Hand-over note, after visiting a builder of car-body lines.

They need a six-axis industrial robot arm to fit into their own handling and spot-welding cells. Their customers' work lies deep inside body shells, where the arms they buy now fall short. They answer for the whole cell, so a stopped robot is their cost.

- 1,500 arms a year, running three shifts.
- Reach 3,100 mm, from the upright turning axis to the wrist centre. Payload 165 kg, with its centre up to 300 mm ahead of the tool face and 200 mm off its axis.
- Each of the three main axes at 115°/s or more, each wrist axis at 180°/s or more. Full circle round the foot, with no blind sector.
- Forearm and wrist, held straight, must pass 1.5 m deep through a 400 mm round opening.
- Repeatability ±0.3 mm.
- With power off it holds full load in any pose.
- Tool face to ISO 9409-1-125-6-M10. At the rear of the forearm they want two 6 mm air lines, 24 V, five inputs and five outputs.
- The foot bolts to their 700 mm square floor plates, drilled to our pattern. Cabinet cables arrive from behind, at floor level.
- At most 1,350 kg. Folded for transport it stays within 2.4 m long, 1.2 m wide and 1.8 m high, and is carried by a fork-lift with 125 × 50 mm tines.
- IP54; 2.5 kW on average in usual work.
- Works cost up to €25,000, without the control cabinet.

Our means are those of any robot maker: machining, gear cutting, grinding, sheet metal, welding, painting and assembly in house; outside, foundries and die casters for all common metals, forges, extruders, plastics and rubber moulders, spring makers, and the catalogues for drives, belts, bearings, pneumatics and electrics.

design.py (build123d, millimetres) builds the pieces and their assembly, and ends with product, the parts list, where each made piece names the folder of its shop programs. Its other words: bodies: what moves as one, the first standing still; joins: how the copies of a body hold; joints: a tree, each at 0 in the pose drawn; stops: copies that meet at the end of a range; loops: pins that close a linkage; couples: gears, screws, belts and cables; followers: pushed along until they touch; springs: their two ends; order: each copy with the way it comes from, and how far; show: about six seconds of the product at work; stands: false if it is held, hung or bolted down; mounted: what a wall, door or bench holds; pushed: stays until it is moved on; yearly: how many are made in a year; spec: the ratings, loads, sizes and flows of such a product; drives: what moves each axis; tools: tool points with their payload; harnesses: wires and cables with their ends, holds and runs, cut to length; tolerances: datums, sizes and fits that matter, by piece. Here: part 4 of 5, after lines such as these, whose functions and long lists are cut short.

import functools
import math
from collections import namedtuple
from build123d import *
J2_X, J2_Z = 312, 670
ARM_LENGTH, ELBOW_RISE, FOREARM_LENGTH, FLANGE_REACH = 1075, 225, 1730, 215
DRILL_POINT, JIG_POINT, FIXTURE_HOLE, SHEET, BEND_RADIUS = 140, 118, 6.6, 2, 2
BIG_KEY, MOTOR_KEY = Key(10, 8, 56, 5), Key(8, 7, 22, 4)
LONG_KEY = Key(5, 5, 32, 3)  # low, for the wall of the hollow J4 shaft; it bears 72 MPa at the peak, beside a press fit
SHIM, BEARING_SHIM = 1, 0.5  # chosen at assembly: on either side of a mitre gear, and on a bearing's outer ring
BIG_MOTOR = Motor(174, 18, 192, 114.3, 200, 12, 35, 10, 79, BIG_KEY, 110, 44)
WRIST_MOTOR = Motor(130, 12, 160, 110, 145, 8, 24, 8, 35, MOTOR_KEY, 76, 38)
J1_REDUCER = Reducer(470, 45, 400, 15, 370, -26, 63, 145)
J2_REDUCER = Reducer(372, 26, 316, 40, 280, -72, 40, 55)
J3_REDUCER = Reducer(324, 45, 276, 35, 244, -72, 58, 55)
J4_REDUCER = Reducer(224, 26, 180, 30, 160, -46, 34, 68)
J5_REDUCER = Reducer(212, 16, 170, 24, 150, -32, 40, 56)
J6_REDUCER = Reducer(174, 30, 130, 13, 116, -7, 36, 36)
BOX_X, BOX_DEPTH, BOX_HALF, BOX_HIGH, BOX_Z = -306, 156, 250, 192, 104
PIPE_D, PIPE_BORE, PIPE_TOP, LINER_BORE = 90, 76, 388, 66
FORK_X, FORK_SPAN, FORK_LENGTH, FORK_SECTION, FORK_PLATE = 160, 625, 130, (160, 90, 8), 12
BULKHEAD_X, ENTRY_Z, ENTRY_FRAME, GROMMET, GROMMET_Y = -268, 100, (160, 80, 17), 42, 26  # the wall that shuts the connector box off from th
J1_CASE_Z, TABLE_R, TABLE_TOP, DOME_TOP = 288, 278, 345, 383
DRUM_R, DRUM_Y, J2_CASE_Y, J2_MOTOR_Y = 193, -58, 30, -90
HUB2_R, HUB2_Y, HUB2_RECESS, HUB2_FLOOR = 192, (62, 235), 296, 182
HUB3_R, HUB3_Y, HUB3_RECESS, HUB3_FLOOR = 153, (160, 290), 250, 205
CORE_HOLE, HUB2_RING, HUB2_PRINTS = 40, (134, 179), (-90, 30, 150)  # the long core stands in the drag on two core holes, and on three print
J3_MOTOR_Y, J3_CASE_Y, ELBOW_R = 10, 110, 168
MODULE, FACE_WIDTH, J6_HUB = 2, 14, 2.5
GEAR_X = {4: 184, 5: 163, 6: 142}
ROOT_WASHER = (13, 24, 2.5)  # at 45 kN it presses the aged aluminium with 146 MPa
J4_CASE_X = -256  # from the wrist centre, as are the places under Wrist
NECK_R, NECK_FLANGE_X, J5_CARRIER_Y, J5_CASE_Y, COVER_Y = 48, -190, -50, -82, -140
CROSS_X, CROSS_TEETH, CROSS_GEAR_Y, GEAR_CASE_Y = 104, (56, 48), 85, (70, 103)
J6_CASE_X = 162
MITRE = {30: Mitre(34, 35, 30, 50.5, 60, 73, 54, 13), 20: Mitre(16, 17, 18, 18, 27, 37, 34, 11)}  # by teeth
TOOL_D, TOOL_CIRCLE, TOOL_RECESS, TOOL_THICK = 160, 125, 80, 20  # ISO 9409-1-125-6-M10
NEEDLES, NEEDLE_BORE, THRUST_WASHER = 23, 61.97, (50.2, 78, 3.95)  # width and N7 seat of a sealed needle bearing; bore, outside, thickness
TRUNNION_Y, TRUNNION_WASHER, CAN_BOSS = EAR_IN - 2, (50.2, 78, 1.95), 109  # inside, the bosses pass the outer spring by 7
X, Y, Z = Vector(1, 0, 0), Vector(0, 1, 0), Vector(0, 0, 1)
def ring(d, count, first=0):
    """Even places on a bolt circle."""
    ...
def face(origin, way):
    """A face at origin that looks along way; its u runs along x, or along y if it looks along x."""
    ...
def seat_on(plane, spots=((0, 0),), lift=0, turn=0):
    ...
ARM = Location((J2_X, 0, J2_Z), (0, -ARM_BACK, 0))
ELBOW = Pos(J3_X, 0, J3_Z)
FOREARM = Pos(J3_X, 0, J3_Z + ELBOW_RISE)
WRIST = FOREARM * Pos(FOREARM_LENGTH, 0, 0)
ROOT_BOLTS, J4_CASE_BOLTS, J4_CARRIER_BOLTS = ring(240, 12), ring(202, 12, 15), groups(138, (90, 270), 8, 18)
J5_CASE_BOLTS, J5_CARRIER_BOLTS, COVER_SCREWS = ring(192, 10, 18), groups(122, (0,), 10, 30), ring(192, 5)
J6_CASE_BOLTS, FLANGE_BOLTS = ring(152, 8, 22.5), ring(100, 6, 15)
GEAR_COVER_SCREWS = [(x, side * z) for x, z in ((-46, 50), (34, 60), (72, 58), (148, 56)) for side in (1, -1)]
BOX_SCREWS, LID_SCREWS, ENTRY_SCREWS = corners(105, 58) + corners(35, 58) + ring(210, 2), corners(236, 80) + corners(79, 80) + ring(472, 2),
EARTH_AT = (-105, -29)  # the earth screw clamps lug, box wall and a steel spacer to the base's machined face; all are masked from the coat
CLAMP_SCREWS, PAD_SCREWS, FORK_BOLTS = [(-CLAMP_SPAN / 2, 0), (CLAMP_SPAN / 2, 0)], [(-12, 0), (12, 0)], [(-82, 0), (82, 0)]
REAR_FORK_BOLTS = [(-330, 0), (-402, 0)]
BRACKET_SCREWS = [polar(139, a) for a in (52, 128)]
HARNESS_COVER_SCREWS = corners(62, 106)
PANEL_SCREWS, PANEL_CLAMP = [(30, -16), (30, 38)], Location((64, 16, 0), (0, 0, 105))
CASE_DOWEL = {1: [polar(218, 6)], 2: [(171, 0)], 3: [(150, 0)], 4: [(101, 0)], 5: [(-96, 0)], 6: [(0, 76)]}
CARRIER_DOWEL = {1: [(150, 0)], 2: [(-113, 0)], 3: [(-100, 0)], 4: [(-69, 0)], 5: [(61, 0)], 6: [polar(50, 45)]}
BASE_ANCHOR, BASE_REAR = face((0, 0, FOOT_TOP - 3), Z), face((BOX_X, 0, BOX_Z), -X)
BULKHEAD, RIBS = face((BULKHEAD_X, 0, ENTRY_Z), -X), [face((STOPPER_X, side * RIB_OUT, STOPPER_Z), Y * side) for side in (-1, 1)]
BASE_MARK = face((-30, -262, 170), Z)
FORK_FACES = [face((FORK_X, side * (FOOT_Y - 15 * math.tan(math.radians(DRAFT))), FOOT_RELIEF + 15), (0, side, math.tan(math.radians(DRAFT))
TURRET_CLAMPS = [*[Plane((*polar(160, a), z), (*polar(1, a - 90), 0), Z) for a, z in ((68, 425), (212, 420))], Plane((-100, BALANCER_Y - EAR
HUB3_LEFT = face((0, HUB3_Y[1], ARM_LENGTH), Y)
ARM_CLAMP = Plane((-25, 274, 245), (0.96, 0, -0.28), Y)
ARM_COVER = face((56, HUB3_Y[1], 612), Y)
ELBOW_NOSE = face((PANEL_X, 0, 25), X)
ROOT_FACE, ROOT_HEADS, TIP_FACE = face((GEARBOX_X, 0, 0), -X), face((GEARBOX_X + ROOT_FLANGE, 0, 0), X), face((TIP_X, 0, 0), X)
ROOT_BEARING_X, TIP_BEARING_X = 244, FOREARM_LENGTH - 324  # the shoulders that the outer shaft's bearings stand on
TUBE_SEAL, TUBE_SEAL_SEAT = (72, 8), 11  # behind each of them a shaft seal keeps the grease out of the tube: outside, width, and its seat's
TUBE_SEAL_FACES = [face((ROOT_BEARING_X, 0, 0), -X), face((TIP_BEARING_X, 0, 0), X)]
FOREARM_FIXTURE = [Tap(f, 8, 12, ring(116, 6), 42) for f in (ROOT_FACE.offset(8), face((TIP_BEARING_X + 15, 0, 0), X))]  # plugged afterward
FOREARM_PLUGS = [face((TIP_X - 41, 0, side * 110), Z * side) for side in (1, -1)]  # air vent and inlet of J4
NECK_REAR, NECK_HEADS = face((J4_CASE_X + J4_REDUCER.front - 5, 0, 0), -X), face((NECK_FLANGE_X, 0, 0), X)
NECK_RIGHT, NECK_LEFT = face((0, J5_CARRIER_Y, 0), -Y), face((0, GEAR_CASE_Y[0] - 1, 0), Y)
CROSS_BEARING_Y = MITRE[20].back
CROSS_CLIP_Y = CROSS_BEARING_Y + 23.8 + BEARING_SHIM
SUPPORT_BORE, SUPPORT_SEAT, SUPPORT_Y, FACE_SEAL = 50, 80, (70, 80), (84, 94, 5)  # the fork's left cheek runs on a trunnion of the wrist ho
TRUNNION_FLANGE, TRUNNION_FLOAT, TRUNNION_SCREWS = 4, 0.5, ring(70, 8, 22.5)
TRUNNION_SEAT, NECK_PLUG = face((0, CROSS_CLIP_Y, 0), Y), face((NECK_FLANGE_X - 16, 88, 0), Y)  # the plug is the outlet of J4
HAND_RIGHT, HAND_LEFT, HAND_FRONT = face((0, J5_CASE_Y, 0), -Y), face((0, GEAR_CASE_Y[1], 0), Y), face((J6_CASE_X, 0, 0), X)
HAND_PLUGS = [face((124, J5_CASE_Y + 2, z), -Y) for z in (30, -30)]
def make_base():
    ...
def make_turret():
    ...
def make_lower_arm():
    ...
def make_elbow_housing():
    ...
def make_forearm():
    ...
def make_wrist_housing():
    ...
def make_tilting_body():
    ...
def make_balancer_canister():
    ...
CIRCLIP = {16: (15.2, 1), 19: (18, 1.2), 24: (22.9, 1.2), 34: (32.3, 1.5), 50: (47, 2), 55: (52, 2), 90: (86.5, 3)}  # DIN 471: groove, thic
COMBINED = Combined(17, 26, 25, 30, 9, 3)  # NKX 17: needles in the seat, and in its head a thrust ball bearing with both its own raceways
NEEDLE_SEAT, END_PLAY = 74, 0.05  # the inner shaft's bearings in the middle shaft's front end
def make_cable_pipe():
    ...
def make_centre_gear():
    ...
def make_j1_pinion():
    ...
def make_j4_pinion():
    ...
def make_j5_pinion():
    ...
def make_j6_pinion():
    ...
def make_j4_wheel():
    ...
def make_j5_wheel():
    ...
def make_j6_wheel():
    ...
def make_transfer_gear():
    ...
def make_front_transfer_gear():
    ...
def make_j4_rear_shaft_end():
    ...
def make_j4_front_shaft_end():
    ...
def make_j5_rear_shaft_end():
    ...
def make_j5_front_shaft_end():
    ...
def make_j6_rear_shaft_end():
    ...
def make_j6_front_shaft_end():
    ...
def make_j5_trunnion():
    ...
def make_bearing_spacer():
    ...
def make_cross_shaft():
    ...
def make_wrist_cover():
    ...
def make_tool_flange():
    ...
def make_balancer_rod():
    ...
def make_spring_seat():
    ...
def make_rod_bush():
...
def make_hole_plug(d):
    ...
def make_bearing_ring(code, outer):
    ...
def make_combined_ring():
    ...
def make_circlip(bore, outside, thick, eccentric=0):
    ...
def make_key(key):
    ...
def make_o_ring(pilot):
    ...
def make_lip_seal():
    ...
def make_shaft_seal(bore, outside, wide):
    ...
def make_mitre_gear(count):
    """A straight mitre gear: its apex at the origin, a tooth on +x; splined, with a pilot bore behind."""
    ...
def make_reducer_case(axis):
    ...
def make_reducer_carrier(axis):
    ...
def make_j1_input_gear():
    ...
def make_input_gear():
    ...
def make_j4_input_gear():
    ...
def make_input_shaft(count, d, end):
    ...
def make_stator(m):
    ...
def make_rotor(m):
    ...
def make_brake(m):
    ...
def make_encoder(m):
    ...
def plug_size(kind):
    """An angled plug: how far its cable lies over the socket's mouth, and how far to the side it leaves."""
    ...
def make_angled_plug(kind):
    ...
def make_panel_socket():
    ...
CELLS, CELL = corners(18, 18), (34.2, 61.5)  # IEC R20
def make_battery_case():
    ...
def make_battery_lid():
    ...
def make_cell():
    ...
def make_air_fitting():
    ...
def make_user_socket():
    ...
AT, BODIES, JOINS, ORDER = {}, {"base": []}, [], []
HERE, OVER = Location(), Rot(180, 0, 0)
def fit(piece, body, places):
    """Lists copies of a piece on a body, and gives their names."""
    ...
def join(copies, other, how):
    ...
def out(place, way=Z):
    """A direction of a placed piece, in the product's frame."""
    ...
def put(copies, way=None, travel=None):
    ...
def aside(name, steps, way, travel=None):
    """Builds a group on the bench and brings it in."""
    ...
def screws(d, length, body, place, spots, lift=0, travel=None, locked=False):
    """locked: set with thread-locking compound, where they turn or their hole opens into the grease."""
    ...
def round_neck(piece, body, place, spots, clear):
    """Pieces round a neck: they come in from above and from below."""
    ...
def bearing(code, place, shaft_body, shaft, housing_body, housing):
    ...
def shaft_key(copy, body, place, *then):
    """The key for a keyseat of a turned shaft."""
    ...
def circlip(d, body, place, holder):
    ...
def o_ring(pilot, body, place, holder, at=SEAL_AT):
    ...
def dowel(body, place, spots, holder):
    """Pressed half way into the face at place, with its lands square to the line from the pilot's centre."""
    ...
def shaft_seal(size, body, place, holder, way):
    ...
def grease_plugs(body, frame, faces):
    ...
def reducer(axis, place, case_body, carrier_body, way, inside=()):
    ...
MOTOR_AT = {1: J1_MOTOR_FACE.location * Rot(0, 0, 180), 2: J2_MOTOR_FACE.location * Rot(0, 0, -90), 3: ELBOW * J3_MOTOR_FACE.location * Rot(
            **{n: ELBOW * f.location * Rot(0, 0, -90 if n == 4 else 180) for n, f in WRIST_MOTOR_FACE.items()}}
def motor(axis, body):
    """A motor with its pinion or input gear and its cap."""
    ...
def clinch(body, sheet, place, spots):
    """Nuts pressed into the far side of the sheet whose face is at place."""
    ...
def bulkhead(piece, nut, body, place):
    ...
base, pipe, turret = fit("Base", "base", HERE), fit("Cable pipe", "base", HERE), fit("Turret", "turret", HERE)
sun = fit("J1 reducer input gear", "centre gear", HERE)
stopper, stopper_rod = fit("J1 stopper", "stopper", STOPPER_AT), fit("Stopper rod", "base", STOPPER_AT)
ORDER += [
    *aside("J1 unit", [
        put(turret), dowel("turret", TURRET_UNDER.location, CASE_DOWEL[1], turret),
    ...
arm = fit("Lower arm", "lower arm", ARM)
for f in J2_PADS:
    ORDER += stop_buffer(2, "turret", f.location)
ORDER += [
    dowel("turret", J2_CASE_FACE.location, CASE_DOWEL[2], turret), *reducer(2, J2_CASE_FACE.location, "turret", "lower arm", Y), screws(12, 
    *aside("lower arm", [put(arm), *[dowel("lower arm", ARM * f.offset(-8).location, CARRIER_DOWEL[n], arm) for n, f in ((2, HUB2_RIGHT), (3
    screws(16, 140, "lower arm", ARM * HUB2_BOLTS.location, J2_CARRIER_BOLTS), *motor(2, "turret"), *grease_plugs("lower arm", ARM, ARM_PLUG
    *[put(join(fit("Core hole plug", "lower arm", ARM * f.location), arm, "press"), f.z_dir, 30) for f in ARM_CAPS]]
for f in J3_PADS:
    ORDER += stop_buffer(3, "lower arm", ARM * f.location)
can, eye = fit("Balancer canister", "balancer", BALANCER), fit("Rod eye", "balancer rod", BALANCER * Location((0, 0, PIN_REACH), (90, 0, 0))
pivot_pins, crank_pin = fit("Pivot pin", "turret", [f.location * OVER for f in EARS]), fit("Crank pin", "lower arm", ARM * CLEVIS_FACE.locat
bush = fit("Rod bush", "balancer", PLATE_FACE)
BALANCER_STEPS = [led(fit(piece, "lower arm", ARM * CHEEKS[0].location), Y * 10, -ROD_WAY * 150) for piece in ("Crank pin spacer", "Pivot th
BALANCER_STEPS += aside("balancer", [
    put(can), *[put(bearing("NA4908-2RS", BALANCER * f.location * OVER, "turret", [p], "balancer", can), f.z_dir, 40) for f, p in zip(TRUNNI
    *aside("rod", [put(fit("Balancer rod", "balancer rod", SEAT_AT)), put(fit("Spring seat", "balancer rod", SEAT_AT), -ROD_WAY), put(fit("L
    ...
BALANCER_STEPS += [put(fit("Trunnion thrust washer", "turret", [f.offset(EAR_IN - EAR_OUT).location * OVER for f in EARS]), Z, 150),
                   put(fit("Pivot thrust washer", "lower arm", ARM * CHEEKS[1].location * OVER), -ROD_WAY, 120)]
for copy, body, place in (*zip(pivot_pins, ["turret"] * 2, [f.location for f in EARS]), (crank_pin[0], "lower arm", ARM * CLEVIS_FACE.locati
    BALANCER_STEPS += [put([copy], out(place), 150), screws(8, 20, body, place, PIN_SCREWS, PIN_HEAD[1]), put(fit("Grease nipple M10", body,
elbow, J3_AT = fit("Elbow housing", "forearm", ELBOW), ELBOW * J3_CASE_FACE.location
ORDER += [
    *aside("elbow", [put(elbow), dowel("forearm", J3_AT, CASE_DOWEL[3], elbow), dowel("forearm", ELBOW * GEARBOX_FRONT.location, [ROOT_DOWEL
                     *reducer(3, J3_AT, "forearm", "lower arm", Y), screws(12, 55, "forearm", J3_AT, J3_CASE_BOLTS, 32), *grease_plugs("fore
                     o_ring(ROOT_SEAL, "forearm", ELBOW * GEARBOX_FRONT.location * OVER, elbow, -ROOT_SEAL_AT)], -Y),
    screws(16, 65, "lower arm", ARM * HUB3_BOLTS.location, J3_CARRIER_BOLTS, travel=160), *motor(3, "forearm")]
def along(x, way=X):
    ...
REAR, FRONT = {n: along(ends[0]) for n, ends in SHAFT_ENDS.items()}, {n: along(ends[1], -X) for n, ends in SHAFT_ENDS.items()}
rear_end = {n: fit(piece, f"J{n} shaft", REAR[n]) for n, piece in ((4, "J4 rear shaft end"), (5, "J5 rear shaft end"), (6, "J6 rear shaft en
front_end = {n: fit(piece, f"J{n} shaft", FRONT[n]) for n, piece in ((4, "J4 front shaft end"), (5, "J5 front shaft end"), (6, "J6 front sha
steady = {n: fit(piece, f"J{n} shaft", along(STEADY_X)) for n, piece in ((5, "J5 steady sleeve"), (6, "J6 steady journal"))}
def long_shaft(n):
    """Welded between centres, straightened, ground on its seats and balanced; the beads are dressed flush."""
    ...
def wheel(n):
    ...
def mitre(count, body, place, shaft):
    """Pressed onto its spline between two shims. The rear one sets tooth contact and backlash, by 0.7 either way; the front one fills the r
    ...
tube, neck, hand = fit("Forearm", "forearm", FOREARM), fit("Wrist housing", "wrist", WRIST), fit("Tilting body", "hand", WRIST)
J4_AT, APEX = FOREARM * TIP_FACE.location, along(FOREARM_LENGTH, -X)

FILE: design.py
ORDER += aside("forearm", [
    put(tube), *grease_plugs("forearm", FOREARM, FOREARM_PLUGS), dowel("forearm", J4_AT, CASE_DOWEL[4], tube),
    *[put(fit("Bulkhead plug", "forearm", [FOREARM * at for at in seat_on(cut.plane, cut.spots, -1)]), cut.plane.z_dir, 80) for cut in FOREARM_FIXTURE], *long_shaft(4),
    *[shaft_seal("58x72", "forearm", FOREARM * f.offset(TUBE_SEAL[1] - TUBE_SEAL_SEAT).location * OVER, tube, f.z_dir) for f in TUBE_SEAL_FACES],
    put(fit("Wave spring", "forearm", along(ROOT_BEARING_X, -X)), -X), put(bearing("6911", REAR[4] * Pos(0, 0, 46.5), "J4 shaft", rear_end[4], "forearm", tube), -X),
    put(bearing("6010", along(TIP_BEARING_X), "J4 shaft", front_end[4], "forearm", tube), X),
    shaft_key(rear_end[4], "J4 shaft", REAR[4]), wheel(4), circlip(55, "J4 shaft", along(GEAR_X[4] + 4, -X), rear_end[4]),
    shaft_key(front_end[4], "J4 shaft", FRONT[4], X * 60), put(join(fit("J4 reducer input gear", "J4 shaft", FRONT[4] * Pos(0, 0, 14)), front_end[4], "press"), X), circlip(50, "J4 shaft", FRONT[4] * Pos(0, 0, 14) * OVER, front_end[4]),
    shaft_seal("40x47", "J4 shaft", FRONT[4], front_end[4], X), *reducer(4, J4_AT, "forearm", "wrist", X), screws(10, 50, "forearm", J4_AT, J4_CASE_BOLTS, J4_REDUCER.thick),
    shaft_seal("40x68", "wrist", J4_AT * Pos(0, 0, J4_REDUCER.front - 10), ["J4 reducer carrier-1"], X),
    *long_shaft(5), shaft_seal("38x47", "J4 shaft", REAR[4] * Pos(0, 0, 8.5), rear_end[4], -X), put(bearing("6807", REAR[4], "J5 shaft", rear_end[5], "J4 shaft", rear_end[4]), -X),
    wheel(5), circlip(34, "J5 shaft", along(GEAR_X[5], -X), rear_end[5]),
    put(bearing("6407", APEX * Pos(0, 0, 197), "J5 shaft", front_end[5], "wrist", neck), X), put(fit("Bearing spacer", "J5 shaft", APEX * Pos(0, 0, MITRE[30].back + BEARING["6307"][2])), X),
    put(bearing("6307", APEX * Pos(0, 0, MITRE[30].back), "J5 shaft", front_end[5], "wrist", neck), X), *mitre(30, "J5 shaft", APEX, front_end[5]),
    *long_shaft(6), put(join(fit("J6 shaft bush", "J5 shaft", FRONT[5] * Pos(0, 0, NEEDLE_SEAT) * OVER), front_end[5], "press"), X), shaft_seal("17x25", "J5 shaft", FRONT[5] * Pos(0, 0, 18), front_end[5], X),
    put(join(fit("Bearing NKX17 outer ring", "J5 shaft", FRONT[5]), front_end[5], "press") + fit("Bearing NKX17 shaft washer", "J6 shaft", APEX * Pos(0, 0, MITRE[20].back)), X), *mitre(20, "J6 shaft", APEX, front_end[6]),
    shaft_seal("20x28", "J5 shaft", REAR[5], rear_end[5], -X),
    wheel(6), circlip(19, "J6 shaft", along(GEAR_X[6] - J6_HUB, -X), rear_end[6]), put(bearing("6002", REAR[6] * Pos(0, 0, -0.5), "J6 shaft", rear_end[6], "forearm", elbow), -X),
    *aside("wrist housing", [put(neck), dowel("wrist", WRIST * NECK_REAR.offset(-5).location, CARRIER_DOWEL[4], neck), *grease_plugs("wrist", WRIST, [NECK_PLUG])], X),
    *round_neck("Screw M10x50", "wrist", WRIST * NECK_HEADS.location, J4_CARRIER_BOLTS, 60)], X)  # the eight behind the J5 hub take an angle nutrunner
ROOT_AT = FOREARM * ROOT_HEADS.location
ORDER += [*round_neck("Hardened washer M12", "forearm", ROOT_AT, ROOT_BOLTS, 900), *round_neck("Screw M12x40", "forearm", ROOT_AT * Pos(0, 0, ROOT_WASHER[2]), ROOT_BOLTS, 900),
          *motor(4, "forearm"), *motor(5, "forearm"), *motor(6, "forearm")]

# ---- Wrist: J5 and J6. Each shaft is turned so that its teeth stand in the gaps of the gear before it.
J5_AT, J6_AT, FLANGE_AT = WRIST * HAND_RIGHT.location, WRIST * HAND_FRONT.location, along(FOREARM_LENGTH + FLANGE_REACH - TOOL_THICK)
FIRST_TURN = 180 / 20
SECOND_TURN = (180 - FIRST_TURN * CROSS_TEETH[0]) / CROSS_TEETH[1]
J5_INPUT, J6_INPUT = WRIST * face((0, 0, 0), -Y).location * Rot(0, 0, 180 / 30), along(FOREARM_LENGTH + CROSS_X) * Rot(0, 0, FIRST_TURN - SECOND_TURN)
j5_input, j6_input = fit("J5 reducer input shaft", "J5 input", J5_INPUT), fit("J6 reducer input shaft", "J6 input", J6_INPUT)
j5_reducer, j6_reducer = reducer(5, J5_AT, "hand", "wrist", -Y, j5_input), reducer(6, J6_AT, "hand", "flange", X)
j5_reducer[0]["steps"] += [*mitre(30, "J5 input", J5_INPUT, j5_input), o_ring(J5_REDUCER.pilot, "hand", J5_AT * Pos(0, 0, J5_REDUCER.thick) * OVER, ["J5 reducer case-1"])]
# The J6 carrier is capped, so its input shaft comes loose with the reducer: it stands on the anvil for its gear, and goes in afterwards
j6_reducer[0]["steps"] += aside("J6 input", [put(j6_input), *mitre(20, "J6 input", J6_INPUT, j6_input)], -X, 100)
ORDER += [
    put(join(fit("Face seal", "wrist", WRIST * NECK_LEFT.offset(-3).location), neck, "press"), Y),
    put(hand, X), dowel("wrist", WRIST * NECK_RIGHT.location, CARRIER_DOWEL[5], neck), dowel("hand", J5_AT, CASE_DOWEL[5], hand), dowel("hand", J6_AT, CASE_DOWEL[6], hand),
    *j5_reducer, screws(10, 75, "wrist", J5_AT, J5_CARRIER_BOLTS, 29, locked=True), screws(8, 25, "hand", J5_AT, J5_CASE_BOLTS, 8),
    put(fit("Wrist cover", "hand", J5_AT * Pos(0, 0, J5_REDUCER.thick)), -Y), screws(6, 30, "hand", J5_AT, COVER_SCREWS, J5_REDUCER.thick + 19)]
# The trunnion floats in its recess. With the J5 reducer bolted up, a setting sleeve centres it in the fork's bore; then it is screwed tight, bedded in retaining compound.
TRUNNION_AT = WRIST * face((0, 0, 0), Y).location
trunnion = join(fit("J5 trunnion", "wrist", TRUNNION_AT), neck, "glue")
SUPPORT_STEPS = [put(trunnion, Y), screws(4, 12, "wrist", TRUNNION_AT, TRUNNION_SCREWS, CROSS_CLIP_Y + TRUNNION_FLANGE, locked=True),
                 put(bearing("16010", TRUNNION_AT * Pos(0, 0, SUPPORT_Y[0]), "wrist", trunnion, "hand", hand), Y), circlip(SUPPORT_BORE, "wrist", TRUNNION_AT * Pos(0, 0, SUPPORT_Y[1]), trunnion)]
for body, x, turn, gear, housing_body, housing in (("cross shaft", 0, FIRST_TURN, "Transfer gear", "wrist", neck), ("front cross shaft", CROSS_X, SECOND_TURN, "Front transfer gear", "hand", hand)):
    place = WRIST * face((x, 0, 0), Y).location * Rot(0, 0, turn)
    shaft = fit("Cross shaft", body, place)
    ORDER += [
        *aside(body, [put(shaft), put(bearing("3206", place * Pos(0, 0, CROSS_BEARING_Y), body, shaft, housing_body, housing), -Y), *mitre(20, body, place, shaft)], Y),
        put(fit("Shim ring 50", housing_body, place * Pos(0, 0, CROSS_CLIP_Y - BEARING_SHIM)), Y), *([circlip(62, housing_body, place * Pos(0, 0, CROSS_CLIP_Y), housing)] if x else SUPPORT_STEPS),
        put(join(fit(gear, body, place * Pos(0, 0, CROSS_GEAR_Y)), shaft, "glue"), Y), circlip(24, body, place * Pos(0, 0, CROSS_GEAR_Y + FACE_WIDTH), shaft)]
LID_AT, flange = WRIST * HAND_LEFT.location, fit("Tool flange", "flange", FLANGE_AT)
ORDER += [
    put(fit("Gear cover gasket", "hand", LID_AT), Y), put(fit("Gear cover", "hand", LID_AT * Pos(0, 0, GASKET_SET)), Y), screws(5, 12, "hand", LID_AT, GEAR_COVER_SCREWS, GASKET_SET + COVER_PLATE),
    *j6_reducer, screws(8, 35, "hand", J6_AT, J6_CASE_BOLTS, 21), put(flange, X),
    dowel("flange", J6_AT * Pos(0, 0, J6_REDUCER.front), CARRIER_DOWEL[6], flange), screws(10, 25, "flange", FLANGE_AT, FLANGE_BOLTS, 9.5, locked=True),
    *grease_plugs("hand", WRIST, [*HAND_PLUGS, face((0, COVER_Y, 0), -Y)])]

# ---- Panel, bracket and connector box
PANEL_AT, BRACKET_AT, BOX_AT = ELBOW * ELBOW_NOSE.location, ARM * HUB3_LEFT.location, BASE_REAR.offset(FOAM_SET).location
WALL_AT, PLATE_AT = BOX_AT * Pos(0, 0, SHEET), BOX_AT * Pos(0, 0, BOX_DEPTH)
USER_AT, EARTH_STUD = PANEL_AT * seat_on(PANEL_SIDE, [USER_SOCKET_AT])[0], WALL_AT * Pos(*EARTH_AT)
AIR_OUT, AIR_IN = [PANEL_AT * at for at in seat_on(PANEL_SIDE, PANEL_AIR)], seat_on(Plane(PLATE_AT), PLATE_AIR)
panel, bracket, box = fit("Elbow panel", "forearm", PANEL_AT), fit("Hub bracket", "lower arm", BRACKET_AT), fit("Connector box", "base", BOX_AT)
box_frame = fit("Box frame", "base", BOX_AT * Pos(0, 0, BOX_INSIDE))
SKIRT_AT = PANEL_AT * SKIRT_FACE.location
skirt = fit("Panel skirt", "forearm", SKIRT_AT)
ORDER += [
    *aside("elbow panel", [put(panel), put(join(skirt, panel, "weld"), out(SKIRT_AT) - Z, 40), put(join(fit("Blanking cap", "forearm", SKIRT_AT * Pos(*SKIRT_CAP, SHEET)), skirt, "press"), out(SKIRT_AT), 30),
                           *bulkhead("User socket", "User socket nut", "forearm", USER_AT),
                           *[step for at in AIR_OUT for step in bulkhead("Air fitting", "Air fitting nut", "forearm", at)]], X, 200), screws(8, 16, "forearm", PANEL_AT, PANEL_SCREWS, SHEET),
    *aside("hub bracket", [put(bracket), clinch("lower arm", bracket, BRACKET_AT * BRACKET_CLAMP, CLAMP_SCREWS)], Y), screws(6, 12, "lower arm", BRACKET_AT, BRACKET_SCREWS, SHEET),
    put(fit("Box gasket", "base", BASE_REAR.location), -X), put(fit("Box spacer", "base", seat_on(BASE_REAR, [*BOX_SCREWS, EARTH_AT])), -X, 20),
    *aside("connector box", [put(box), *[put(join(fit("Box end", "base", BOX_AT * Location((0, v, 0), (90, 0, 0))), box, "weld"), way, 40) for v, way in ((-BOX_SIDE, Z), (BOX_SIDE + SHEET, -Z))],
                             *aside("box frame", [put(join(box_frame, box, "weld")), clinch("base", box_frame, BOX_AT * Pos(0, 0, BOX_FRAME), LID_SCREWS)], -X, 40),
                             put(join(fit("Standoff M3x8", "base", seat_on(Plane(BOX_AT), beside(BOARD_AT, BOARD_SCREWS))), box, "press"), X, 20),
                             put(fit("Encoder junction board", "base", BOX_AT * Pos(*BOARD_AT, 8)), -X), screws(3, 6, "base", BOX_AT, beside(BOARD_AT, BOARD_SCREWS), 9.6),
                             put(fit("Earth lock washer", "base", EARTH_STUD), -X, 40), put(fit("Earth screw", "base", EARTH_STUD * Pos(0, 0, 0.7)), -X, 40)], -X), screws(6, 16, "base", WALL_AT, BOX_SCREWS),
    put(fit("Zero mark plate", "base", BASE_MARK.location * Rot(0, 0, 90)), -Y), screws(6, 12, "base", BASE_MARK.location, PAD_SCREWS, SHEET)]

# ---- The harness's plugs, each turned toward its cable
PLUG, PLUG_AT = {}, {}
for axis, turn in {1: 90, 2: 180, 3: 0, 4: 180, 5: 215, 6: 255}.items():
    m = BIG_MOTOR if axis < 4 else WRIST_MOTOR
    for (kind, (d, high, back, side)), piece in zip(SOCKETS.items(), ("Motor power plug", "Encoder plug")):
        place = PLUG_AT[axis, kind] = MOTOR_AT[axis] * face((m.square / 2 + high, side, m.length - back), X).location * Rot(0, 0, turn)
        PLUG[axis, kind] = fit(piece, "turret" if axis < 3 else "forearm", place)
        ORDER.append(put(PLUG[axis, kind], out(place), 60))

# ---- Entry frame and lined clamps, closed over the harness; the frame is screwed on through the connector box
HOLDS, entry = {}, fit("Cable entry frame", "base", BULKHEAD.location)
for name, piece, y in (("base", "Arm grommet", GROMMET_Y), ("base branch", "Turret grommet", -GROMMET_Y)):
    entry += fit(piece, "base", BULKHEAD.location * Pos(y, 0))
    HOLDS[name] = {"by": entry[-1], "at": [BULKHEAD_X - ENTRY_FRAME[2] / 2, y, ENTRY_Z], "along": [1, 0, 0]}
ORDER += [put(entry, -X, 200), screws(6, 25, "base", BULKHEAD.location, ENTRY_SCREWS, ENTRY_FRAME[2], 200)]
CLAMP_AT = {"turret": ("Cable clamp", "turret", TURRET_CLAMPS[0].location), "turret branch": ("Branch clamp", "turret", TURRET_CLAMPS[1].location), "cheek": ("Motor lead clamp", "turret", TURRET_CLAMPS[2].location),
            "arm": ("Cable clamp", "lower arm", ARM * ARM_CLAMP.location), "hub": ("Cable clamp", "lower arm", BRACKET_AT * BRACKET_CLAMP),
            "nose": ("Cable clamp", "forearm", PANEL_AT * PANEL_CLAMP * Pos(0, 0, SHEET))}
for name, (piece, body, place) in CLAMP_AT.items():
    middle = place * Location((0, 0, FOLD[piece][2][1] / 2), (90, 0, 0))
    clamp, sleeve = fit(piece, body, place), fit(piece + " sleeve", body, middle)
    HOLDS[name] = {"by": sleeve[0], "at": list(middle.position), "along": list(out(place, Y))}
    ORDER += [put(sleeve, out(place), 100), put(clamp, out(place), 100), screws(6, 12, body, place, CLAMP_SCREWS, SHEET, 100)]
ORDER += [put(fit("Harness cover", "lower arm", ARM * ARM_COVER.location), Y, 100), screws(6, 12, "lower arm", ARM * ARM_COVER.location, HARNESS_COVER_SCREWS, SHEET), *BALANCER_STEPS]

UNDER_PLATE = PLATE_AT * Pos(0, 0, -SHEET)
plate_steps = [put(fit("Connector plate", "base", UNDER_PLATE * Rot(0, 0, 90)))]
for piece, at, spots in (("Power socket", POWER_AT, SOCKET_SCREWS), ("Signal socket", SIGNAL_AT, SOCKET_SCREWS), ("Battery case", BATTERY_AT, BATTERY_SCREWS)):
    plate_steps += [put(fit(piece, "base", PLATE_AT * Pos(*at)), -X, 80), screws(4, 8, "base", UNDER_PLATE * Pos(*at) * OVER, spots, travel=80)]
BATTERY = PLATE_AT * Pos(*BATTERY_AT, 7)
ORDER += [
    put(fit("Lid gasket", "base", BOX_AT * Pos(0, 0, BOX_FRAME)), -X, 40),
    *aside("connector plate", plate_steps + [step for at in AIR_IN for step in bulkhead("Air fitting", "Air fitting nut", "base", at)], -X), screws(6, 12, "base", PLATE_AT, LID_SCREWS),
    put(fit("D cell", "base", seat_on(Plane(BATTERY), CELLS, -CELL[1])), -X, 80), put(fit("Battery lid", "base", BATTERY), -X, 40), screws(4, 8, "base", BATTERY, ring(92, 2), 2)]

MARK_WAY, J2_MARKS = Vector(BASE_MARK.origin.X, BASE_MARK.origin.Y + 19, 0).normalized(), Rot(0, 30, 0)
for holder, body, frame, point, toward, normal in (
        (turret, "turret", HERE, MARK_WAY * 238 + Z * (J1_CASE_Z + 0.5), -MARK_WAY * 4 - Z * 9, MARK_WAY * 9 - Z * 4),
        (["J2 reducer case-1"], "turret", Pos(J2_X, 0, J2_Z) * J2_MARKS, (J2_REDUCER.flange / 2, J2_CASE_Y + J2_REDUCER.thick, 0), Y, X), (arm, "lower arm", ARM * J2_MARKS, (HUB2_R - 3.9, HUB2_Y[0], 0), (-2, -71, 0), (71, -2, 0)),
        (["J3 reducer case-1"], "forearm", ELBOW, (0, J3_CASE_Y + J3_REDUCER.thick, J3_REDUCER.flange / 2), Y, Z), (arm, "lower arm", ARM, (0, HUB3_Y[0], ARM_LENGTH + HUB3_R - 0.8), (0, -22, -1), (0, -1, 22)),
        (["J4 reducer case-1"], "forearm", WRIST, (J4_CASE_X + J4_REDUCER.thick, -90, 0), Y, X), (neck, "wrist", WRIST, (NECK_REAR.origin.X, -88, 0), -X, -Y),
        (neck, "wrist", WRIST, (0, J5_CARRIER_Y, -77), -Y, -Z), (hand, "hand", WRIST, (0, J5_CARRIER_Y - 4, -J5_REDUCER.pilot / 2), Z, Y),
        (["J6 reducer case-1"], "hand", WRIST, (J6_CASE_X + J6_REDUCER.thick, 0, -J6_REDUCER.flange / 2), X, -Z), (flange, "flange", WRIST, (FLANGE_REACH - TOOL_THICK, 0, -TOOL_D / 2), -X, -Z)):
    place = frame * Plane(point, toward, normal).location
    ORDER.append(put(join(fit("Witness mark", body, place), holder, "glue"), out(place), 10))

# ---- Fork pockets for shipping
for side, f in zip((-1, 1), FORK_FACES):
    for piece, x, spots in (("Fork plate", 0, FORK_BOLTS), ("Rear fork plate", -FORK_SPAN, REAR_FORK_BOLTS)):
        plate = fit(piece, "base", f.location if side < 0 else f.offset(FORK_PLATE).location * OVER)
        pocket = fit("Fork pocket", "base", f.location * Pos(x, -side * 33, FORK_PLATE + FORK_SECTION[0] / 2))
        ORDER += [*aside(pocket[0].lower(), [put(plate), put(join(pocket, plate, "weld"), f.z_dir)], f.z_dir), screws(12, 30, "base", f.location, spots, FORK_PLATE)]

# ================================================================ Harness

ENCODER_AMPS = 0.15
BOARD_PLUGS = {"J1": ("Cabinet", (0, -14)), "J2": ("Encoders J3 to J6", (0, 42)), "J3": ("Encoders J1 and J2", (0, 14)), "J4": ("Battery", (2, -46))}
ENCODERS_ON = {"J2": (3, 4, 5, 6), "J3": (1, 2)}


def encoder_nets(axis):
    return [f"RD{axis}_P", "+5V", "VBAT"], [f"RD{axis}_N", "GND", "FG"]


def board_pins(ref):
    """The nets of one of the board's plugs, from pin 1."""
    if ref in ENCODERS_ON:
        return [net for row in (0, 1) for axis in ENCODERS_ON[ref] for net in encoder_nets(axis)[row]]
    pairs = lambda row: [encoder_nets(axis)[row][0] for axis in (3, 4, 1, 2, 5, 6)]
    return [*pairs(0), "FG", "+5V_IN", *pairs(1), "GND", "GND"] if ref == "J1" else ["BAT", "GND"]


def spot(place, x=0, y=0, z=0):
    return list((place * Pos(x, y, z)).position)


def contacts(socket, at, names, first):
    """Crimp contacts in the back of a panel socket, four to a column, from that column on."""
    pins = {name: spot(PLATE_AT * Pos(*at), (first + k // 4 - 5.5) * 8, (k % 4 - 1.5) * 7, -12) for k, name in enumerate(names)}
    return {"on": socket, "by": "ferrule", "at": [sum(p[i] for p in pins.values()) / len(pins) for i in range(3)], "out": [1, 0, 0], "row": [0, 1, 0], "pins": pins}


def clamped(*names):
    return {name: HOLDS[name] for name in names}


def breakout(at, way):
    return {"at": list(at), "along": list(Vector(way).normalized())}


def run(cover, *via):
    return {"via": [list(v) if isinstance(v, tuple) else v for v in via], **({"cover": cover} if cover else {})}


def motor_wires(axis):
    size, amps = {1: ("4 mm2 PTFE", 19), 2: ("6 mm2 PTFE", 25), 3: ("6 mm2 PTFE", 23)}.get(axis, ("1.5 mm2", 7.5))
    phases = [(f"{phase}{axis}", f"{size} flex 600 V {colour}", amps) for phase, colour in zip("UVW", ("brown", "black", "grey"))]
    return [*phases[:2], (f"PE{axis}", f"{size} flex 600 V green-yellow", 0), (f"BRAKE{axis}_P", "0.5 mm2 flex red", 0.4), (f"BRAKE{axis}_N", "0.5 mm2 flex blue", 0.4), phases[2]]


def motor_harness(name, ref, column, holds, runs, ends={}, cables=()):
    """Power, brake and encoder of the axes that hang on one plug of the board."""
    axes = ENCODERS_ON[ref]
    ends = {"power": contacts("Power socket-1", POWER_AT, [wire[0] for axis in axes for wire in motor_wires(axis)], column), "board": {"board": "Encoder junction board-1", "ref": ref}, **ends}
    for axis in axes:
        for kind, by in (("power", "M23 6"), ("encoder", "M12 8")):
            place, (rise, reach) = PLUG_AT[axis, kind], plug_size(kind)
            ends[f"J{axis} {kind}"] = {"on": f"Main motor stator-{axis}" if axis < 4 else f"Wrist motor stator-{axis - 3}", "drawn": PLUG[axis, kind][0], "by": by, "at": spot(place, reach, 0, rise),
                                       "out": list(out(place, X)), "keyed": "by the length of its lead and a marker sleeve", **({"amps": 30, "mm2": 6} if kind == "power" else {})}
    colours = ("green", "red", "pink", "yellow", "blue", "grey")
    encoders = [{"kind": "6x0.14 screened robot cable, twisted pairs", "from": "board", "to": f"J{axis} encoder",
                 "cores": [[net, str(3 * (row * len(axes) + k) + n + 1), str(2 * n + row + 1), colours[3 * row + n], ENCODER_AMPS if n == 1 else 0.01] for row in (0, 1) for n, net in enumerate(encoder_nets(axis)[row])]}
                for k, axis in enumerate(axes)]
    wires = [[net, f"power.{net}", f"J{axis} power.{pin}", size, amps] for axis in axes for pin, (net, size, amps) in enumerate(motor_wires(axis), 1)]
    return {"name": name, "after": "Zero mark plate-1", "ends": ends, "holds": holds, "runs": runs, "wires": wires, "cables": [*encoders, *cables]}


def hose_end(place, copy):
    return {"on": f"Air fitting-{copy}", "by": "fitting", "at": spot(place, z=-18), "out": list(-out(place))}


USER_LINES = ["+24V", "0V", *[f"R{kind}{n}" for kind in "IO" for n in range(1, 6)]]
CORE_COLOURS = "red blue white brown green yellow grey pink black violet orange turquoise".split()
SLEEVE = "grey sleeve"

ARM_HARNESS = motor_harness(
    "Arm harness", "J2", 5,
    {**clamped("base", "turret", "arm", "hub", "nose"), "box": breakout((-322, GROMMET_Y, ENTRY_Z), X), "panel": breakout((-398, -35, 1222), (-0.3, -1, -0.15)),
     "wrist": breakout((-462, -160, 1312), (-0.5, -0.15, 1))},
    [run("ties", "power", 140, "box"), run("ties", "board", 235, (-400, 112, 58), "box"), run(None, "user in", 150, "box"), run(None, "air 1 in", 160, "box"), run(None, "air 2 in", 160, "box"), run("ties", "box", 46, "base"),
     run(SLEEVE, "base", 755, (-150, 22, 78), (-40, 14, 90), (4, 10, 190), (4, 10, 400), (20, 50, 475), "turret"),  # the sleeve lies loose through J1, so that each wire twists by itself inside it
     run(SLEEVE, "turret", 670, (130, 275, 455), (235, 350, 540), (200, 320, 670), "arm"),
     run(SLEEVE, "arm", 835, spot(ARM, 15, 300, 370), spot(ARM, 40, 270, 465), spot(ARM, 48, 240, 610), spot(ARM, 55, 272, 760), spot(ARM, 30, 308, 880), "hub"),
     run(SLEEVE, "hub", 745, (-680, 345, 1290), (-610, 320, 1400), (-470, 225, 1375), (-395, 135, 1290), "nose"),
     run(SLEEVE, "nose", 106, "panel"),
     run(None, "panel", 135, "user out"), run(None, "panel", 155, "air 1 out"), run(None, "panel", 180, "air 2 out"),
     run("sleeve", "panel", 325, (-440, -115, 1170), (-455, -110, 1085), "J3 power"), run(None, "panel", 385, (-415, -125, 1160), (-470, -160, 1075), "J3 encoder"),
     run("sleeve", "panel", 195, (-435, -130, 1248), "wrist"),
     run("sleeve", "wrist", 100, "J6 power"), run(None, "wrist", 175, (-530, -152, 1345), "J6 encoder"), run("sleeve", "wrist", 195, "J5 power"), run(None, "wrist", 240, (-550, -155, 1420), "J5 encoder"),
     run("sleeve", "wrist", 480, (-515, -160, 1520), (-560, -90, 1600), "J4 power"), run(None, "wrist", 480, (-530, -150, 1520), (-610, -80, 1588), "J4 encoder")],
    {"user in": contacts("Signal socket-1", SIGNAL_AT, USER_LINES, 2), "user out": {"on": "User socket-1", "by": "solder", "at": spot(USER_AT, z=-16), "out": [0, 1, 0], "row": [0, 0, 1], "pitch": 1.8},
     **{f"air {k} {side}": hose_end(place, k + 2 * (side == "in")) for side, places in (("in", AIR_IN), ("out", AIR_OUT)) for k, place in enumerate(places, 1)}},
    [{"kind": "12x0.14 screened robot cable", "from": "user in", "to": "user out", "cores": [[net, net, str(k + 1), CORE_COLOURS[k], 1 if k < 2 else 0.2] for k, net in enumerate(USER_LINES)]},
     *[{"kind": "PU hose 6x4", "d": 6, "from": f"air {k} in", "to": f"air {k} out"} for k in (1, 2)]])
TURRET_HARNESS = motor_harness(
    "Turret harness", "J3", 2,
    {**clamped("base branch", "turret branch", "cheek"), "box": breakout((-322, -GROMMET_Y, ENTRY_Z), X), "J1": breakout((-235, -130, 620), Z), "J2": breakout((130, -180, 590), (0.3, -1, -0.4))},
    [run("ties", "power", 138, "box"), run("ties", "board", 300, (-415, 70, 100), "box"), run("ties", "box", 46, "base branch"),
     run("sleeve", "base branch", 735, (-150, -26, 78), (-50, -20, 90), (-10, -14, 190), (-12, -12, 400), (-45, -30, 462), "turret branch"),
     run("sleeve", "turret branch", 260, (-220, -130, 490), "J1"),
     run("sleeve", "J1", 230, (-185, -170, 695), "J1 power"), run(None, "J1", 250, (-175, -150, 725), "J1 encoder"), run("sleeve", "J1", 210, (-195, -75, 685), "cheek"),
     run("sleeve", "cheek", 345, (60, -55, 660), (118, -110, 620), "J2"), run("sleeve", "J2", 170, "J2 power"), run(None, "J2", 180, "J2 encoder")])
CABINET_LINES = [f"{net}_{k}" for k, net in enumerate(board_pins("J1"), 1)]
BOX_LEADS = [
    {"name": "Signal leads", "after": "Zero mark plate-1", "ends": {"socket": contacts("Signal socket-1", SIGNAL_AT, CABINET_LINES, 7), "board": {"board": "Encoder junction board-1", "ref": "J1"}},
     "runs": [run("twisted", "socket", 300, (-385, 70, 165), (-405, 150, 160), "board")],
     "wires": [[net, f"socket.{net}_{k}", f"board.{k}", *(("AWG24 " + ("green" if "_P" in net else "yellow"), 0.01) if "RD" in net else ("AWG20 " + ("red" if "5V" in net else "blue"), 6 * ENCODER_AMPS))]
               for k, net in enumerate(board_pins("J1"), 1)]},
    {"name": "Battery leads", "after": "Zero mark plate-1",
     "ends": {"case": {"on": "Battery case-1", "by": "lead", "at": spot(BATTERY, 0, -25, -65), "out": [1, 0, 0], "row": [0, 1, 0]}, "board": {"board": "Encoder junction board-1", "ref": "J4"}},
     "runs": [run("twisted", "case", 440, (-370, -100, 175), (-370, 120, 185), "board")], "wires": [["BAT", "case.1", "board.1", "AWG22 red", 0.01], ["GND", "case.2", "board.2", "AWG22 black", 0.01]]},
    {"name": "Earth lead", "after": "Zero mark plate-1",
     "ends": {"socket": contacts("Power socket-1", POWER_AT, ["PE"], 0), "stud": {"on": "Earth screw-1", "by": "ring M6", "at": spot(EARTH_STUD), "out": [0, -1, 0], "row": [-1, 0, 0]}},
     "runs": [run(None, "socket", 200, (-360, -130, 120), "stud")], "wires": [["PE", "socket.PE", "stud.1", "6 mm2 flex green-yellow", 0]]}]

if __name__ == "__main__":
    assembly = Compound(children=[
        AT["Base"][0] * make_base(),  # Base-1
        AT["Cable pipe"][0] * make_cable_pipe(),  # Cable pipe-1
        AT["Turret"][0] * make_turret(),  # Turret-1
        AT["J1 reducer input gear"][0] * make_j1_input_gear(),  # J1 reducer input gear-1
        AT["O-ring 86"][0] * make_o_ring(PIPE_D),  # O-ring 86-1
        *[at * piece for piece in [make_screw(6, 20)] for at in AT["Screw M6x20"]],  # Screw M6x20
        AT["J1 reducer case"][0] * make_reducer_case(1),  # J1 reducer case-1
        AT["J1 reducer carrier"][0] * make_reducer_carrier(1),  # J1 reducer carrier-1
        AT["O-ring 396"][0] * make_o_ring(J1_REDUCER.pilot),  # O-ring 396-1
        *[at * piece for piece in [make_o_ring(J4_REDUCER.pilot)] for at in AT["O-ring 176"]],  # O-ring 176
        *[at * piece for piece in [make_bearing_ring("6818", False)] for at in AT["Bearing 6818 inner ring"]],  # Bearing 6818 inner ring
        *[at * piece for piece in [make_bearing_ring("6818", True)] for at in AT["Bearing 6818 outer ring"]],  # Bearing 6818 outer ring
        AT["Centre gear"][0] * make_centre_gear(),  # Centre gear-1
        *[at * piece for piece in [make_screw(8, 30)] for at in AT["Screw M8x30, thread lock"]],  # Screw M8x30, thread lock
        *[at * piece for piece in [make_screw(16, 55)] for at in AT["Screw M16x55"]],  # Screw M16x55
        *[at * piece for piece in [make_screw(16, 70)] for at in AT["Screw M16x70"]],  # Screw M16x70
        AT["Circlip 90"][0] * make_circlip(CIRCLIP[90][0], 97, CIRCLIP[90][1]),  # Circlip 90-1
        AT["Lip seal"][0] * make_lip_seal(),  # Lip seal-1
        *[at * piece for piece in [make_stator(BIG_MOTOR)] for at in AT["Main motor stator"]],  # Main motor stator
        *[at * piece for piece in [make_rotor(BIG_MOTOR)] for at in AT["Main motor rotor"]],  # Main motor rotor
        *[at * piece for piece in [make_brake(BIG_MOTOR)] for at in AT["Main motor brake"]],  # Main motor brake
        *[at * piece for piece in [make_encoder(BIG_MOTOR)] for at in AT["Main motor encoder"]],  # Main motor encoder
        *[at * piece for piece in [make_o_ring(BIG_MOTOR.pilot)] for at in AT["O-ring 110"]],  # O-ring 110
        *[at * piece for piece in [make_key(BIG_KEY)] for at in AT["Key 10x8x56"]],  # Key 10x8x56
        AT["J1 pinion"][0] * make_j1_pinion(),  # J1 pinion-1
        AT["Shaft end washer 44"][0] * make_ring(8.4, 44, 4),  # Shaft end washer 44-1
        *[at * piece for piece in [make_screw(8, 40)] for at in AT["Screw M8x40, thread lock"]],  # Screw M8x40, thread lock
        *[at * piece for piece in [make_encoder_cap()] for at in AT["Encoder cap"]],  # Encoder cap
        *[at * piece for piece in [make_screw(4, 25)] for at in AT["Screw M4x25"]],  # Screw M4x25
        *[at * piece for piece in [make_screw(12, 35)] for at in AT["Screw M12x35"]],  # Screw M12x35
        *[at * piece for piece in [make_screw_plug(10)] for at in AT["Grease plug"]],  # Grease plug
        AT["Outlet plug"][0] * make_screw_plug(16),  # Outlet plug-1
        AT["Lower arm"][0] * make_lower_arm(),  # Lower arm-1
        *[at * piece for piece in [make_screw(6, 12)] for at in AT["Screw M6x12"]],  # Screw M6x12
        AT["J2 reducer case"][0] * make_reducer_case(2),  # J2 reducer case-1
        AT["J2 reducer carrier"][0] * make_reducer_carrier(2),  # J2 reducer carrier-1
        AT["O-ring 312"][0] * make_o_ring(J2_REDUCER.pilot),  # O-ring 312-1
        *[at * piece for piece in [make_screw(12, 40)] for at in AT["Screw M12x40"]],  # Screw M12x40
        *[at * piece for piece in [make_screw(16, 140)] for at in AT["Screw M16x140"]],  # Screw M16x140
        AT["J2 reducer input gear"][0] * make_input_gear(),  # J2 reducer input gear-1
        *[at * piece for piece in [make_hole_plug(CORE_HOLE)] for at in AT["Core hole plug"]],  # Core hole plug
        AT["Balancer canister"][0] * make_balancer_canister(),  # Balancer canister-1
        AT["Rod eye"][0] * make_rod_eye(),  # Rod eye-1
        *[at * piece for piece in [make_pivot_pin()] for at in AT["Pivot pin"]],  # Pivot pin
        AT["Crank pin"][0] * make_crank_pin(),  # Crank pin-1
        *[at * piece for piece in [make_bearing_ring("NA4908-2RS", False)] for at in AT["Bearing NA4908-2RS inner ring"]],  # Bearing NA4908-2RS inner ring
        *[at * piece for piece in [make_bearing_ring("NA4908-2RS", True)] for at in AT["Bearing NA4908-2RS outer ring"]],  # Bearing NA4908-2RS outer ring
        AT["Balancer rod"][0] * make_balancer_rod(),  # Balancer rod-1
        AT["Spring seat"][0] * make_spring_seat(),  # Spring seat-1
        AT["Lock nut M20"][0] * make_lock_nut(),  # Lock nut M20-1
        AT["Balancer spring"][0] * make_balancer_spring(),  # Balancer spring-1
        AT["Inner balancer spring"][0] * make_inner_balancer_spring(),  # Inner balancer spring-1
        AT["Balancer front plate"][0] * make_balancer_front_plate(),  # Balancer front plate-1
        AT["Rod bush"][0] * make_rod_bush(),  # Rod bush-1
        *[at * piece for piece in [make_screw(8, 25)] for at in AT["Screw M8x25"]],  # Screw M8x25
        AT["Balancer rear cover"][0] * make_balancer_rear_cover(),  # Balancer rear cover-1
        *[at * piece for piece in [make_screw(8, 16)] for at in AT["Screw M8x16"]],  # Screw M8x16
        *[at * piece for piece in [make_ring(*THRUST_WASHER)] for at in AT["Pivot thrust washer"]],  # Pivot thrust washer
        *[at * piece for piece in [make_ring(*TRUNNION_WASHER)] for at in AT["Trunnion thrust washer"]],  # Trunnion thrust washer
        *[at * piece for piece in [make_screw(8, 20)] for at in AT["Screw M8x20"]],  # Screw M8x20
        AT["Elbow housing"][0] * make_elbow_housing(),  # Elbow housing-1
        AT["J3 reducer case"][0] * make_reducer_case(3),  # J3 reducer case-1
        AT["J3 reducer carrier"][0] * make_reducer_carrier(3),  # J3 reducer carrier-1
        AT["O-ring 272"][0] * make_o_ring(J3_REDUCER.pilot),  # O-ring 272-1
        *[at * piece for piece in [make_screw(12, 55)] for at in AT["Screw M12x55"]],  # Screw M12x55
        AT["O-ring 169"][0] * make_o_ring(ROOT_SEAL),  # O-ring 169-1
        *[at * piece for piece in [make_screw(16, 65)] for at in AT["Screw M16x65"]],  # Screw M16x65
        AT["J3 reducer input gear"][0] * make_input_gear(),  # J3 reducer input gear-1
        AT["J4 rear shaft end"][0] * make_j4_rear_shaft_end(),  # J4 rear shaft end-1
        AT["J5 rear shaft end"][0] * make_j5_rear_shaft_end(),  # J5 rear shaft end-1
        AT["J6 rear shaft end"][0] * make_j6_rear_shaft_end(),  # J6 rear shaft end-1
        AT["J4 front shaft end"][0] * make_j4_front_shaft_end(),  # J4 front shaft end-1
        AT["J5 front shaft end"][0] * make_j5_front_shaft_end(),  # J5 front shaft end-1
        AT["J6 front shaft end"][0] * make_j6_front_shaft_end(),  # J6 front shaft end-1
        AT["Forearm"][0] * make_forearm(),  # Forearm-1
        AT["Wrist housing"][0] * make_wrist_housing(),  # Wrist housing-1
        AT["Tilting body"][0] * make_tilting_body(),  # Tilting body-1
        *[at * piece for piece in [make_screw_plug(8)] for at in AT["Bulkhead plug"]],  # Bulkhead plug
        AT["J4 shaft tube"][0] * make_j4_shaft_tube(),  # J4 shaft tube-1
        AT["Wave spring"][0] * make_ring(71, 79, 3),  # Wave spring-1
        AT["Bearing 6911 inner ring"][0] * make_bearing_ring("6911", False),  # Bearing 6911 inner ring-1
        AT["Bearing 6911 outer ring"][0] * make_bearing_ring("6911", True),  # Bearing 6911 outer ring-1
        AT["Bearing 6010 inner ring"][0] * make_bearing_ring("6010", False),  # Bearing 6010 inner ring-1
        AT["Bearing 6010 outer ring"][0] * make_bearing_ring("6010", True),  # Bearing 6010 outer ring-1
        *[at * piece for piece in [make_key(LONG_KEY)] for at in AT["Key 5x5x32"]],  # Key 5x5x32
        AT["J4 wheel"][0] * make_j4_wheel(),  # J4 wheel-1
        AT["Circlip 55"][0] * make_circlip(CIRCLIP[55][0], 63, CIRCLIP[55][1]),  # Circlip 55-1
        AT["J4 reducer input gear"][0] * make_j4_input_gear(),  # J4 reducer input gear-1
        *[at * piece for piece in [make_circlip(CIRCLIP[50][0], 58, CIRCLIP[50][1])] for at in AT["Circlip 50"]],  # Circlip 50
        AT["J4 reducer case"][0] * make_reducer_case(4),  # J4 reducer case-1
        AT["J4 reducer carrier"][0] * make_reducer_carrier(4),  # J4 reducer carrier-1
        *[at * piece for piece in [make_o_ring(WRIST_MOTOR.pilot)] for at in AT["O-ring 106"]],  # O-ring 106
        *[at * piece for piece in [make_j5_shaft_tube()] for at in AT["J5 shaft tube"]],  # J5 shaft tube
        AT["Bearing 6807 inner ring"][0] * make_bearing_ring("6807", False),  # Bearing 6807 inner ring-1
        AT["Bearing 6807 outer ring"][0] * make_bearing_ring("6807", True),  # Bearing 6807 outer ring-1
        AT["J5 wheel"][0] * make_j5_wheel(),  # J5 wheel-1
        AT["Bearing 6407 inner ring"][0] * make_bearing_ring("6407", False),  # Bearing 6407 inner ring-1
        AT["Bearing 6407 outer ring"][0] * make_bearing_ring("6407", True),  # Bearing 6407 outer ring-1
        AT["Bearing spacer"][0] * make_bearing_spacer(),  # Bearing spacer-1
        AT["Bearing 6307 inner ring"][0] * make_bearing_ring("6307", False),  # Bearing 6307 inner ring-1
        AT["Bearing 6307 outer ring"][0] * make_bearing_ring("6307", True),  # Bearing 6307 outer ring-1
        *[at * piece for piece in [make_mitre_gear(30)] for at in AT["Mitre gear 30"]],  # Mitre gear 30
        AT["J6 shaft tube"][0] * make_j6_shaft_tube(),  # J6 shaft tube-1
        AT["J6 shaft bush"][0] * make_ring(17.05, 25.05, 20),  # J6 shaft bush-1
        AT["Bearing NKX17 outer ring"][0] * make_combined_ring(),  # Bearing NKX17 outer ring-1
        AT["Bearing NKX17 shaft washer"][0] * make_ring(COMBINED.bore, COMBINED.thrust, COMBINED.washer),  # Bearing NKX17 shaft washer-1
        *[at * piece for piece in [make_mitre_gear(20)] for at in AT["Mitre gear 20"]],  # Mitre gear 20
        AT["J6 wheel"][0] * make_j6_wheel(),  # J6 wheel-1
        AT["Bearing 6002 inner ring"][0] * make_bearing_ring("6002", False),  # Bearing 6002 inner ring-1
        AT["Bearing 6002 outer ring"][0] * make_bearing_ring("6002", True),  # Bearing 6002 outer ring-1
        *[at * piece for piece in [make_screw(10, 50)] for at in AT["Screw M10x50"]],  # Screw M10x50
        *[at * piece for piece in [make_stator(WRIST_MOTOR)] for at in AT["Wrist motor stator"]],  # Wrist motor stator
        *[at * piece for piece in [make_rotor(WRIST_MOTOR)] for at in AT["Wrist motor rotor"]],  # Wrist motor rotor
        *[at * piece for piece in [make_brake(WRIST_MOTOR)] for at in AT["Wrist motor brake"]],  # Wrist motor brake
        *[at * piece for piece in [make_encoder(WRIST_MOTOR)] for at in AT["Wrist motor encoder"]],  # Wrist motor encoder
        *[at * piece for piece in [make_key(MOTOR_KEY)] for at in AT["Key 8x7x22"]],  # Key 8x7x22
        AT["J4 pinion"][0] * make_j4_pinion(),  # J4 pinion-1
        *[at * piece for piece in [make_ring(8.4, 32, 4)] for at in AT["Shaft end washer 32"]],  # Shaft end washer 32
        AT["Screw M8x60, thread lock"][0] * make_screw(8, 60),  # Screw M8x60, thread lock-1
        *[at * piece for piece in [make_wrist_encoder_cap()] for at in AT["Wrist encoder cap"]],  # Wrist encoder cap
        *[at * piece for piece in [make_screw(4, 16)] for at in AT["Screw M4x16"]],  # Screw M4x16
        *[at * piece for piece in [make_screw(8, 25)] for at in AT["Screw M8x25, thread lock"]],  # Screw M8x25, thread lock
        AT["J5 pinion"][0] * make_j5_pinion(),  # J5 pinion-1
        AT["J6 pinion"][0] * make_j6_pinion(),  # J6 pinion-1
        AT["Screw M8x20, thread lock"][0] * make_screw(8, 20),  # Screw M8x20, thread lock-1
        AT["J5 reducer input shaft"][0] * make_input_shaft(30, J5_REDUCER.bore - 0.1, 126),  # J5 reducer input shaft-1
        AT["J6 reducer input shaft"][0] * make_input_shaft(20, J6_REDUCER.bore - 0.1, 88),  # J6 reducer input shaft-1
        AT["J5 reducer case"][0] * make_reducer_case(5),  # J5 reducer case-1
        AT["J5 reducer carrier"][0] * make_reducer_carrier(5),  # J5 reducer carrier-1
        *[at * piece for piece in [make_o_ring(J5_REDUCER.pilot)] for at in AT["O-ring 166"]],  # O-ring 166
        AT["O-ring 138"][0] * make_o_ring(FACE_SEALS[5][0]),  # O-ring 138-1
        AT["O-ring 196"][0] * make_o_ring(FACE_SEALS[2][0]),  # O-ring 196-1
        AT["O-ring 10"][0] * make_o_ring(WAY_SEAL),  # O-ring 10-1
        AT["J6 reducer case"][0] * make_reducer_case(6),  # J6 reducer case-1
        AT["J6 reducer carrier"][0] * make_reducer_carrier(6),  # J6 reducer carrier-1
        AT["O-ring 126"][0] * make_o_ring(J6_REDUCER.pilot),  # O-ring 126-1
        *[at * piece for piece in [make_screw(10, 75)] for at in AT["Screw M10x75, thread lock"]],  # Screw M10x75, thread lock
        AT["Wrist cover"][0] * make_wrist_cover(),  # Wrist cover-1
        *[at * piece for piece in [make_screw(6, 30)] for at in AT["Screw M6x30"]],  # Screw M6x30
        *[at * piece for piece in [make_cross_shaft()] for at in AT["Cross shaft"]],  # Cross shaft
        *[at * piece for piece in [make_bearing_ring("3206", False)] for at in AT["Bearing 3206 inner ring"]],  # Bearing 3206 inner ring
        *[at * piece for piece in [make_bearing_ring("3206", True)] for at in AT["Bearing 3206 outer ring"]],  # Bearing 3206 outer ring
        AT["Circlip 62"][0] * make_circlip(55, 65, 2),  # Circlip 62-1
        AT["J5 trunnion"][0] * make_j5_trunnion(),  # J5 trunnion-1
        *[at * piece for piece in [make_screw(4, 12)] for at in AT["Screw M4x12, thread lock"]],  # Screw M4x12, thread lock
        AT["Bearing 16010 inner ring"][0] * make_bearing_ring("16010", False),  # Bearing 16010 inner ring-1
        AT["Bearing 16010 outer ring"][0] * make_bearing_ring("16010", True),  # Bearing 16010 outer ring-1
        AT["Transfer gear"][0] * make_transfer_gear(),  # Transfer gear-1
        AT["Front transfer gear"][0] * make_front_transfer_gear(),  # Front transfer gear-1
        AT["Face seal"][0] * make_ring(*FACE_SEAL),  # Face seal-1
        AT["Gear cover gasket"][0] * make_gear_cover_gasket(),  # Gear cover gasket-1
        AT["Gear cover"][0] * make_gear_cover(),  # Gear cover-1
        *[at * piece for piece in [make_screw(5, 12)] for at in AT["Screw M5x12"]],  # Screw M5x12
        *[at * piece for piece in [make_screw(8, 35)] for at in AT["Screw M8x35"]],  # Screw M8x35
        AT["Tool flange"][0] * make_tool_flange(),  # Tool flange-1
        *[at * piece for piece in [make_screw(10, 25)] for at in AT["Screw M10x25, thread lock"]],  # Screw M10x25, thread lock
        AT["Elbow panel"][0] * make_elbow_panel(),  # Elbow panel-1
        AT["Hub bracket"][0] * make_hub_bracket(),  # Hub bracket-1
        AT["Panel skirt"][0] * make_panel_skirt(),  # Panel skirt-1
        AT["Blanking cap"][0] * make_hole_plug(CAP_HOLE),  # Blanking cap-1
        AT["Harness cover"][0] * make_harness_cover(),  # Harness cover-1
        AT["Connector box"][0] * make_connector_box(),  # Connector box-1
        AT["User socket"][0] * make_user_socket(),  # User socket-1
        AT["User socket nut"][0] * make_nut(30, 36, 5),  # User socket nut-1
        *[at * piece for piece in [make_air_fitting()] for at in AT["Air fitting"]],  # Air fitting
        *[at * piece for piece in [make_nut(14, 17, 4)] for at in AT["Air fitting nut"]],  # Air fitting nut
        *[at * piece for piece in [make_clinch_nut()] for at in AT["Clinch nut M6"]],  # Clinch nut M6
        *[at * piece for piece in [make_ring(3, 4.2, 8)] for at in AT["Standoff M3x8"]],  # Standoff M3x8
        AT["Encoder junction board"][0] * make_encoder_junction_board(),  # Encoder junction board-1
        *[at * piece for piece in [make_screw(3, 6)] for at in AT["Screw M3x6"]],  # Screw M3x6
        AT["Earth lock washer"][0] * make_ring(6.4, 11, 0.7),  # Earth lock washer-1
        AT["Earth screw"][0] * make_screw(6, 16),  # Earth screw-1
        AT["Zero mark plate"][0] * make_zero_mark_plate(),  # Zero mark plate-1
        *[at * piece for piece in [make_angled_plug("power")] for at in AT["Motor power plug"]],  # Motor power plug
        *[at * piece for piece in [make_angled_plug("encoder")] for at in AT["Encoder plug"]],  # Encoder plug
        *[at * piece for piece in [make_cable_clamp()] for at in AT["Cable clamp"]],  # Cable clamp
        AT["Branch clamp"][0] * make_branch_clamp(),  # Branch clamp-1
        AT["Motor lead clamp"][0] * make_motor_lead_clamp(),  # Motor lead clamp-1
        AT["Connector plate"][0] * make_connector_plate(),  # Connector plate-1
        AT["Power socket"][0] * make_panel_socket(),  # Power socket-1
        *[at * piece for piece in [make_screw(4, 8)] for at in AT["Screw M4x8"]],  # Screw M4x8
        AT["Signal socket"][0] * make_panel_socket(),  # Signal socket-1
        AT["Battery case"][0] * make_battery_case(),  # Battery case-1
        *[at * piece for piece in [make_cell()] for at in AT["D cell"]],  # D cell
        AT["Battery lid"][0] * make_battery_lid(),  # Battery lid-1
        *[at * piece for piece in [make_fork_plate()] for at in AT["Fork plate"]],  # Fork plate
        *[at * piece for piece in [make_fork_pocket()] for at in AT["Fork pocket"]],  # Fork pocket
        *[at * piece for piece in [make_screw(12, 30)] for at in AT["Screw M12x30"]],  # Screw M12x30
        *[at * piece for piece in [make_rear_fork_plate()] for at in AT["Rear fork plate"]],  # Rear fork plate
        *[at * piece for piece in [make_circlip(CIRCLIP[16][0], 20.5, CIRCLIP[16][1])] for at in AT["Circlip 16"]],  # Circlip 16
        AT["Circlip 19"][0] * make_circlip(CIRCLIP[19][0], 22.2, CIRCLIP[19][1], 0.4),  # Circlip 19-1
        *[at * piece for piece in [make_circlip(CIRCLIP[24][0], 30, CIRCLIP[24][1])] for at in AT["Circlip 24"]],  # Circlip 24
        *[at * piece for piece in [make_circlip(CIRCLIP[34][0], 41, CIRCLIP[34][1])] for at in AT["Circlip 34"]],  # Circlip 34
        *[at * piece for piece in [make_ring(17.1, 33.9, SHIM)] for at in AT["Shim ring 17"]],  # Shim ring 17
        *[at * piece for piece in [make_ring(17.1, 23.9, SHIM)] for at in AT["Front shim ring 17"]],  # Front shim ring 17
        *[at * piece for piece in [make_ring(35.1, 44.9, SHIM)] for at in AT["Shim ring 35"]],  # Shim ring 35
        *[at * piece for piece in [make_ring(50.1, 61.9, BEARING_SHIM)] for at in AT["Shim ring 50"]],  # Shim ring 50
        AT["Shaft seal 38x47"][0] * make_shaft_seal(38, 47, 4),  # Shaft seal 38x47-1
        AT["Shaft seal 40x47"][0] * make_shaft_seal(40, 47, 4),  # Shaft seal 40x47-1
        AT["Shaft seal 40x68"][0] * make_shaft_seal(40, 68, 8),  # Shaft seal 40x68-1
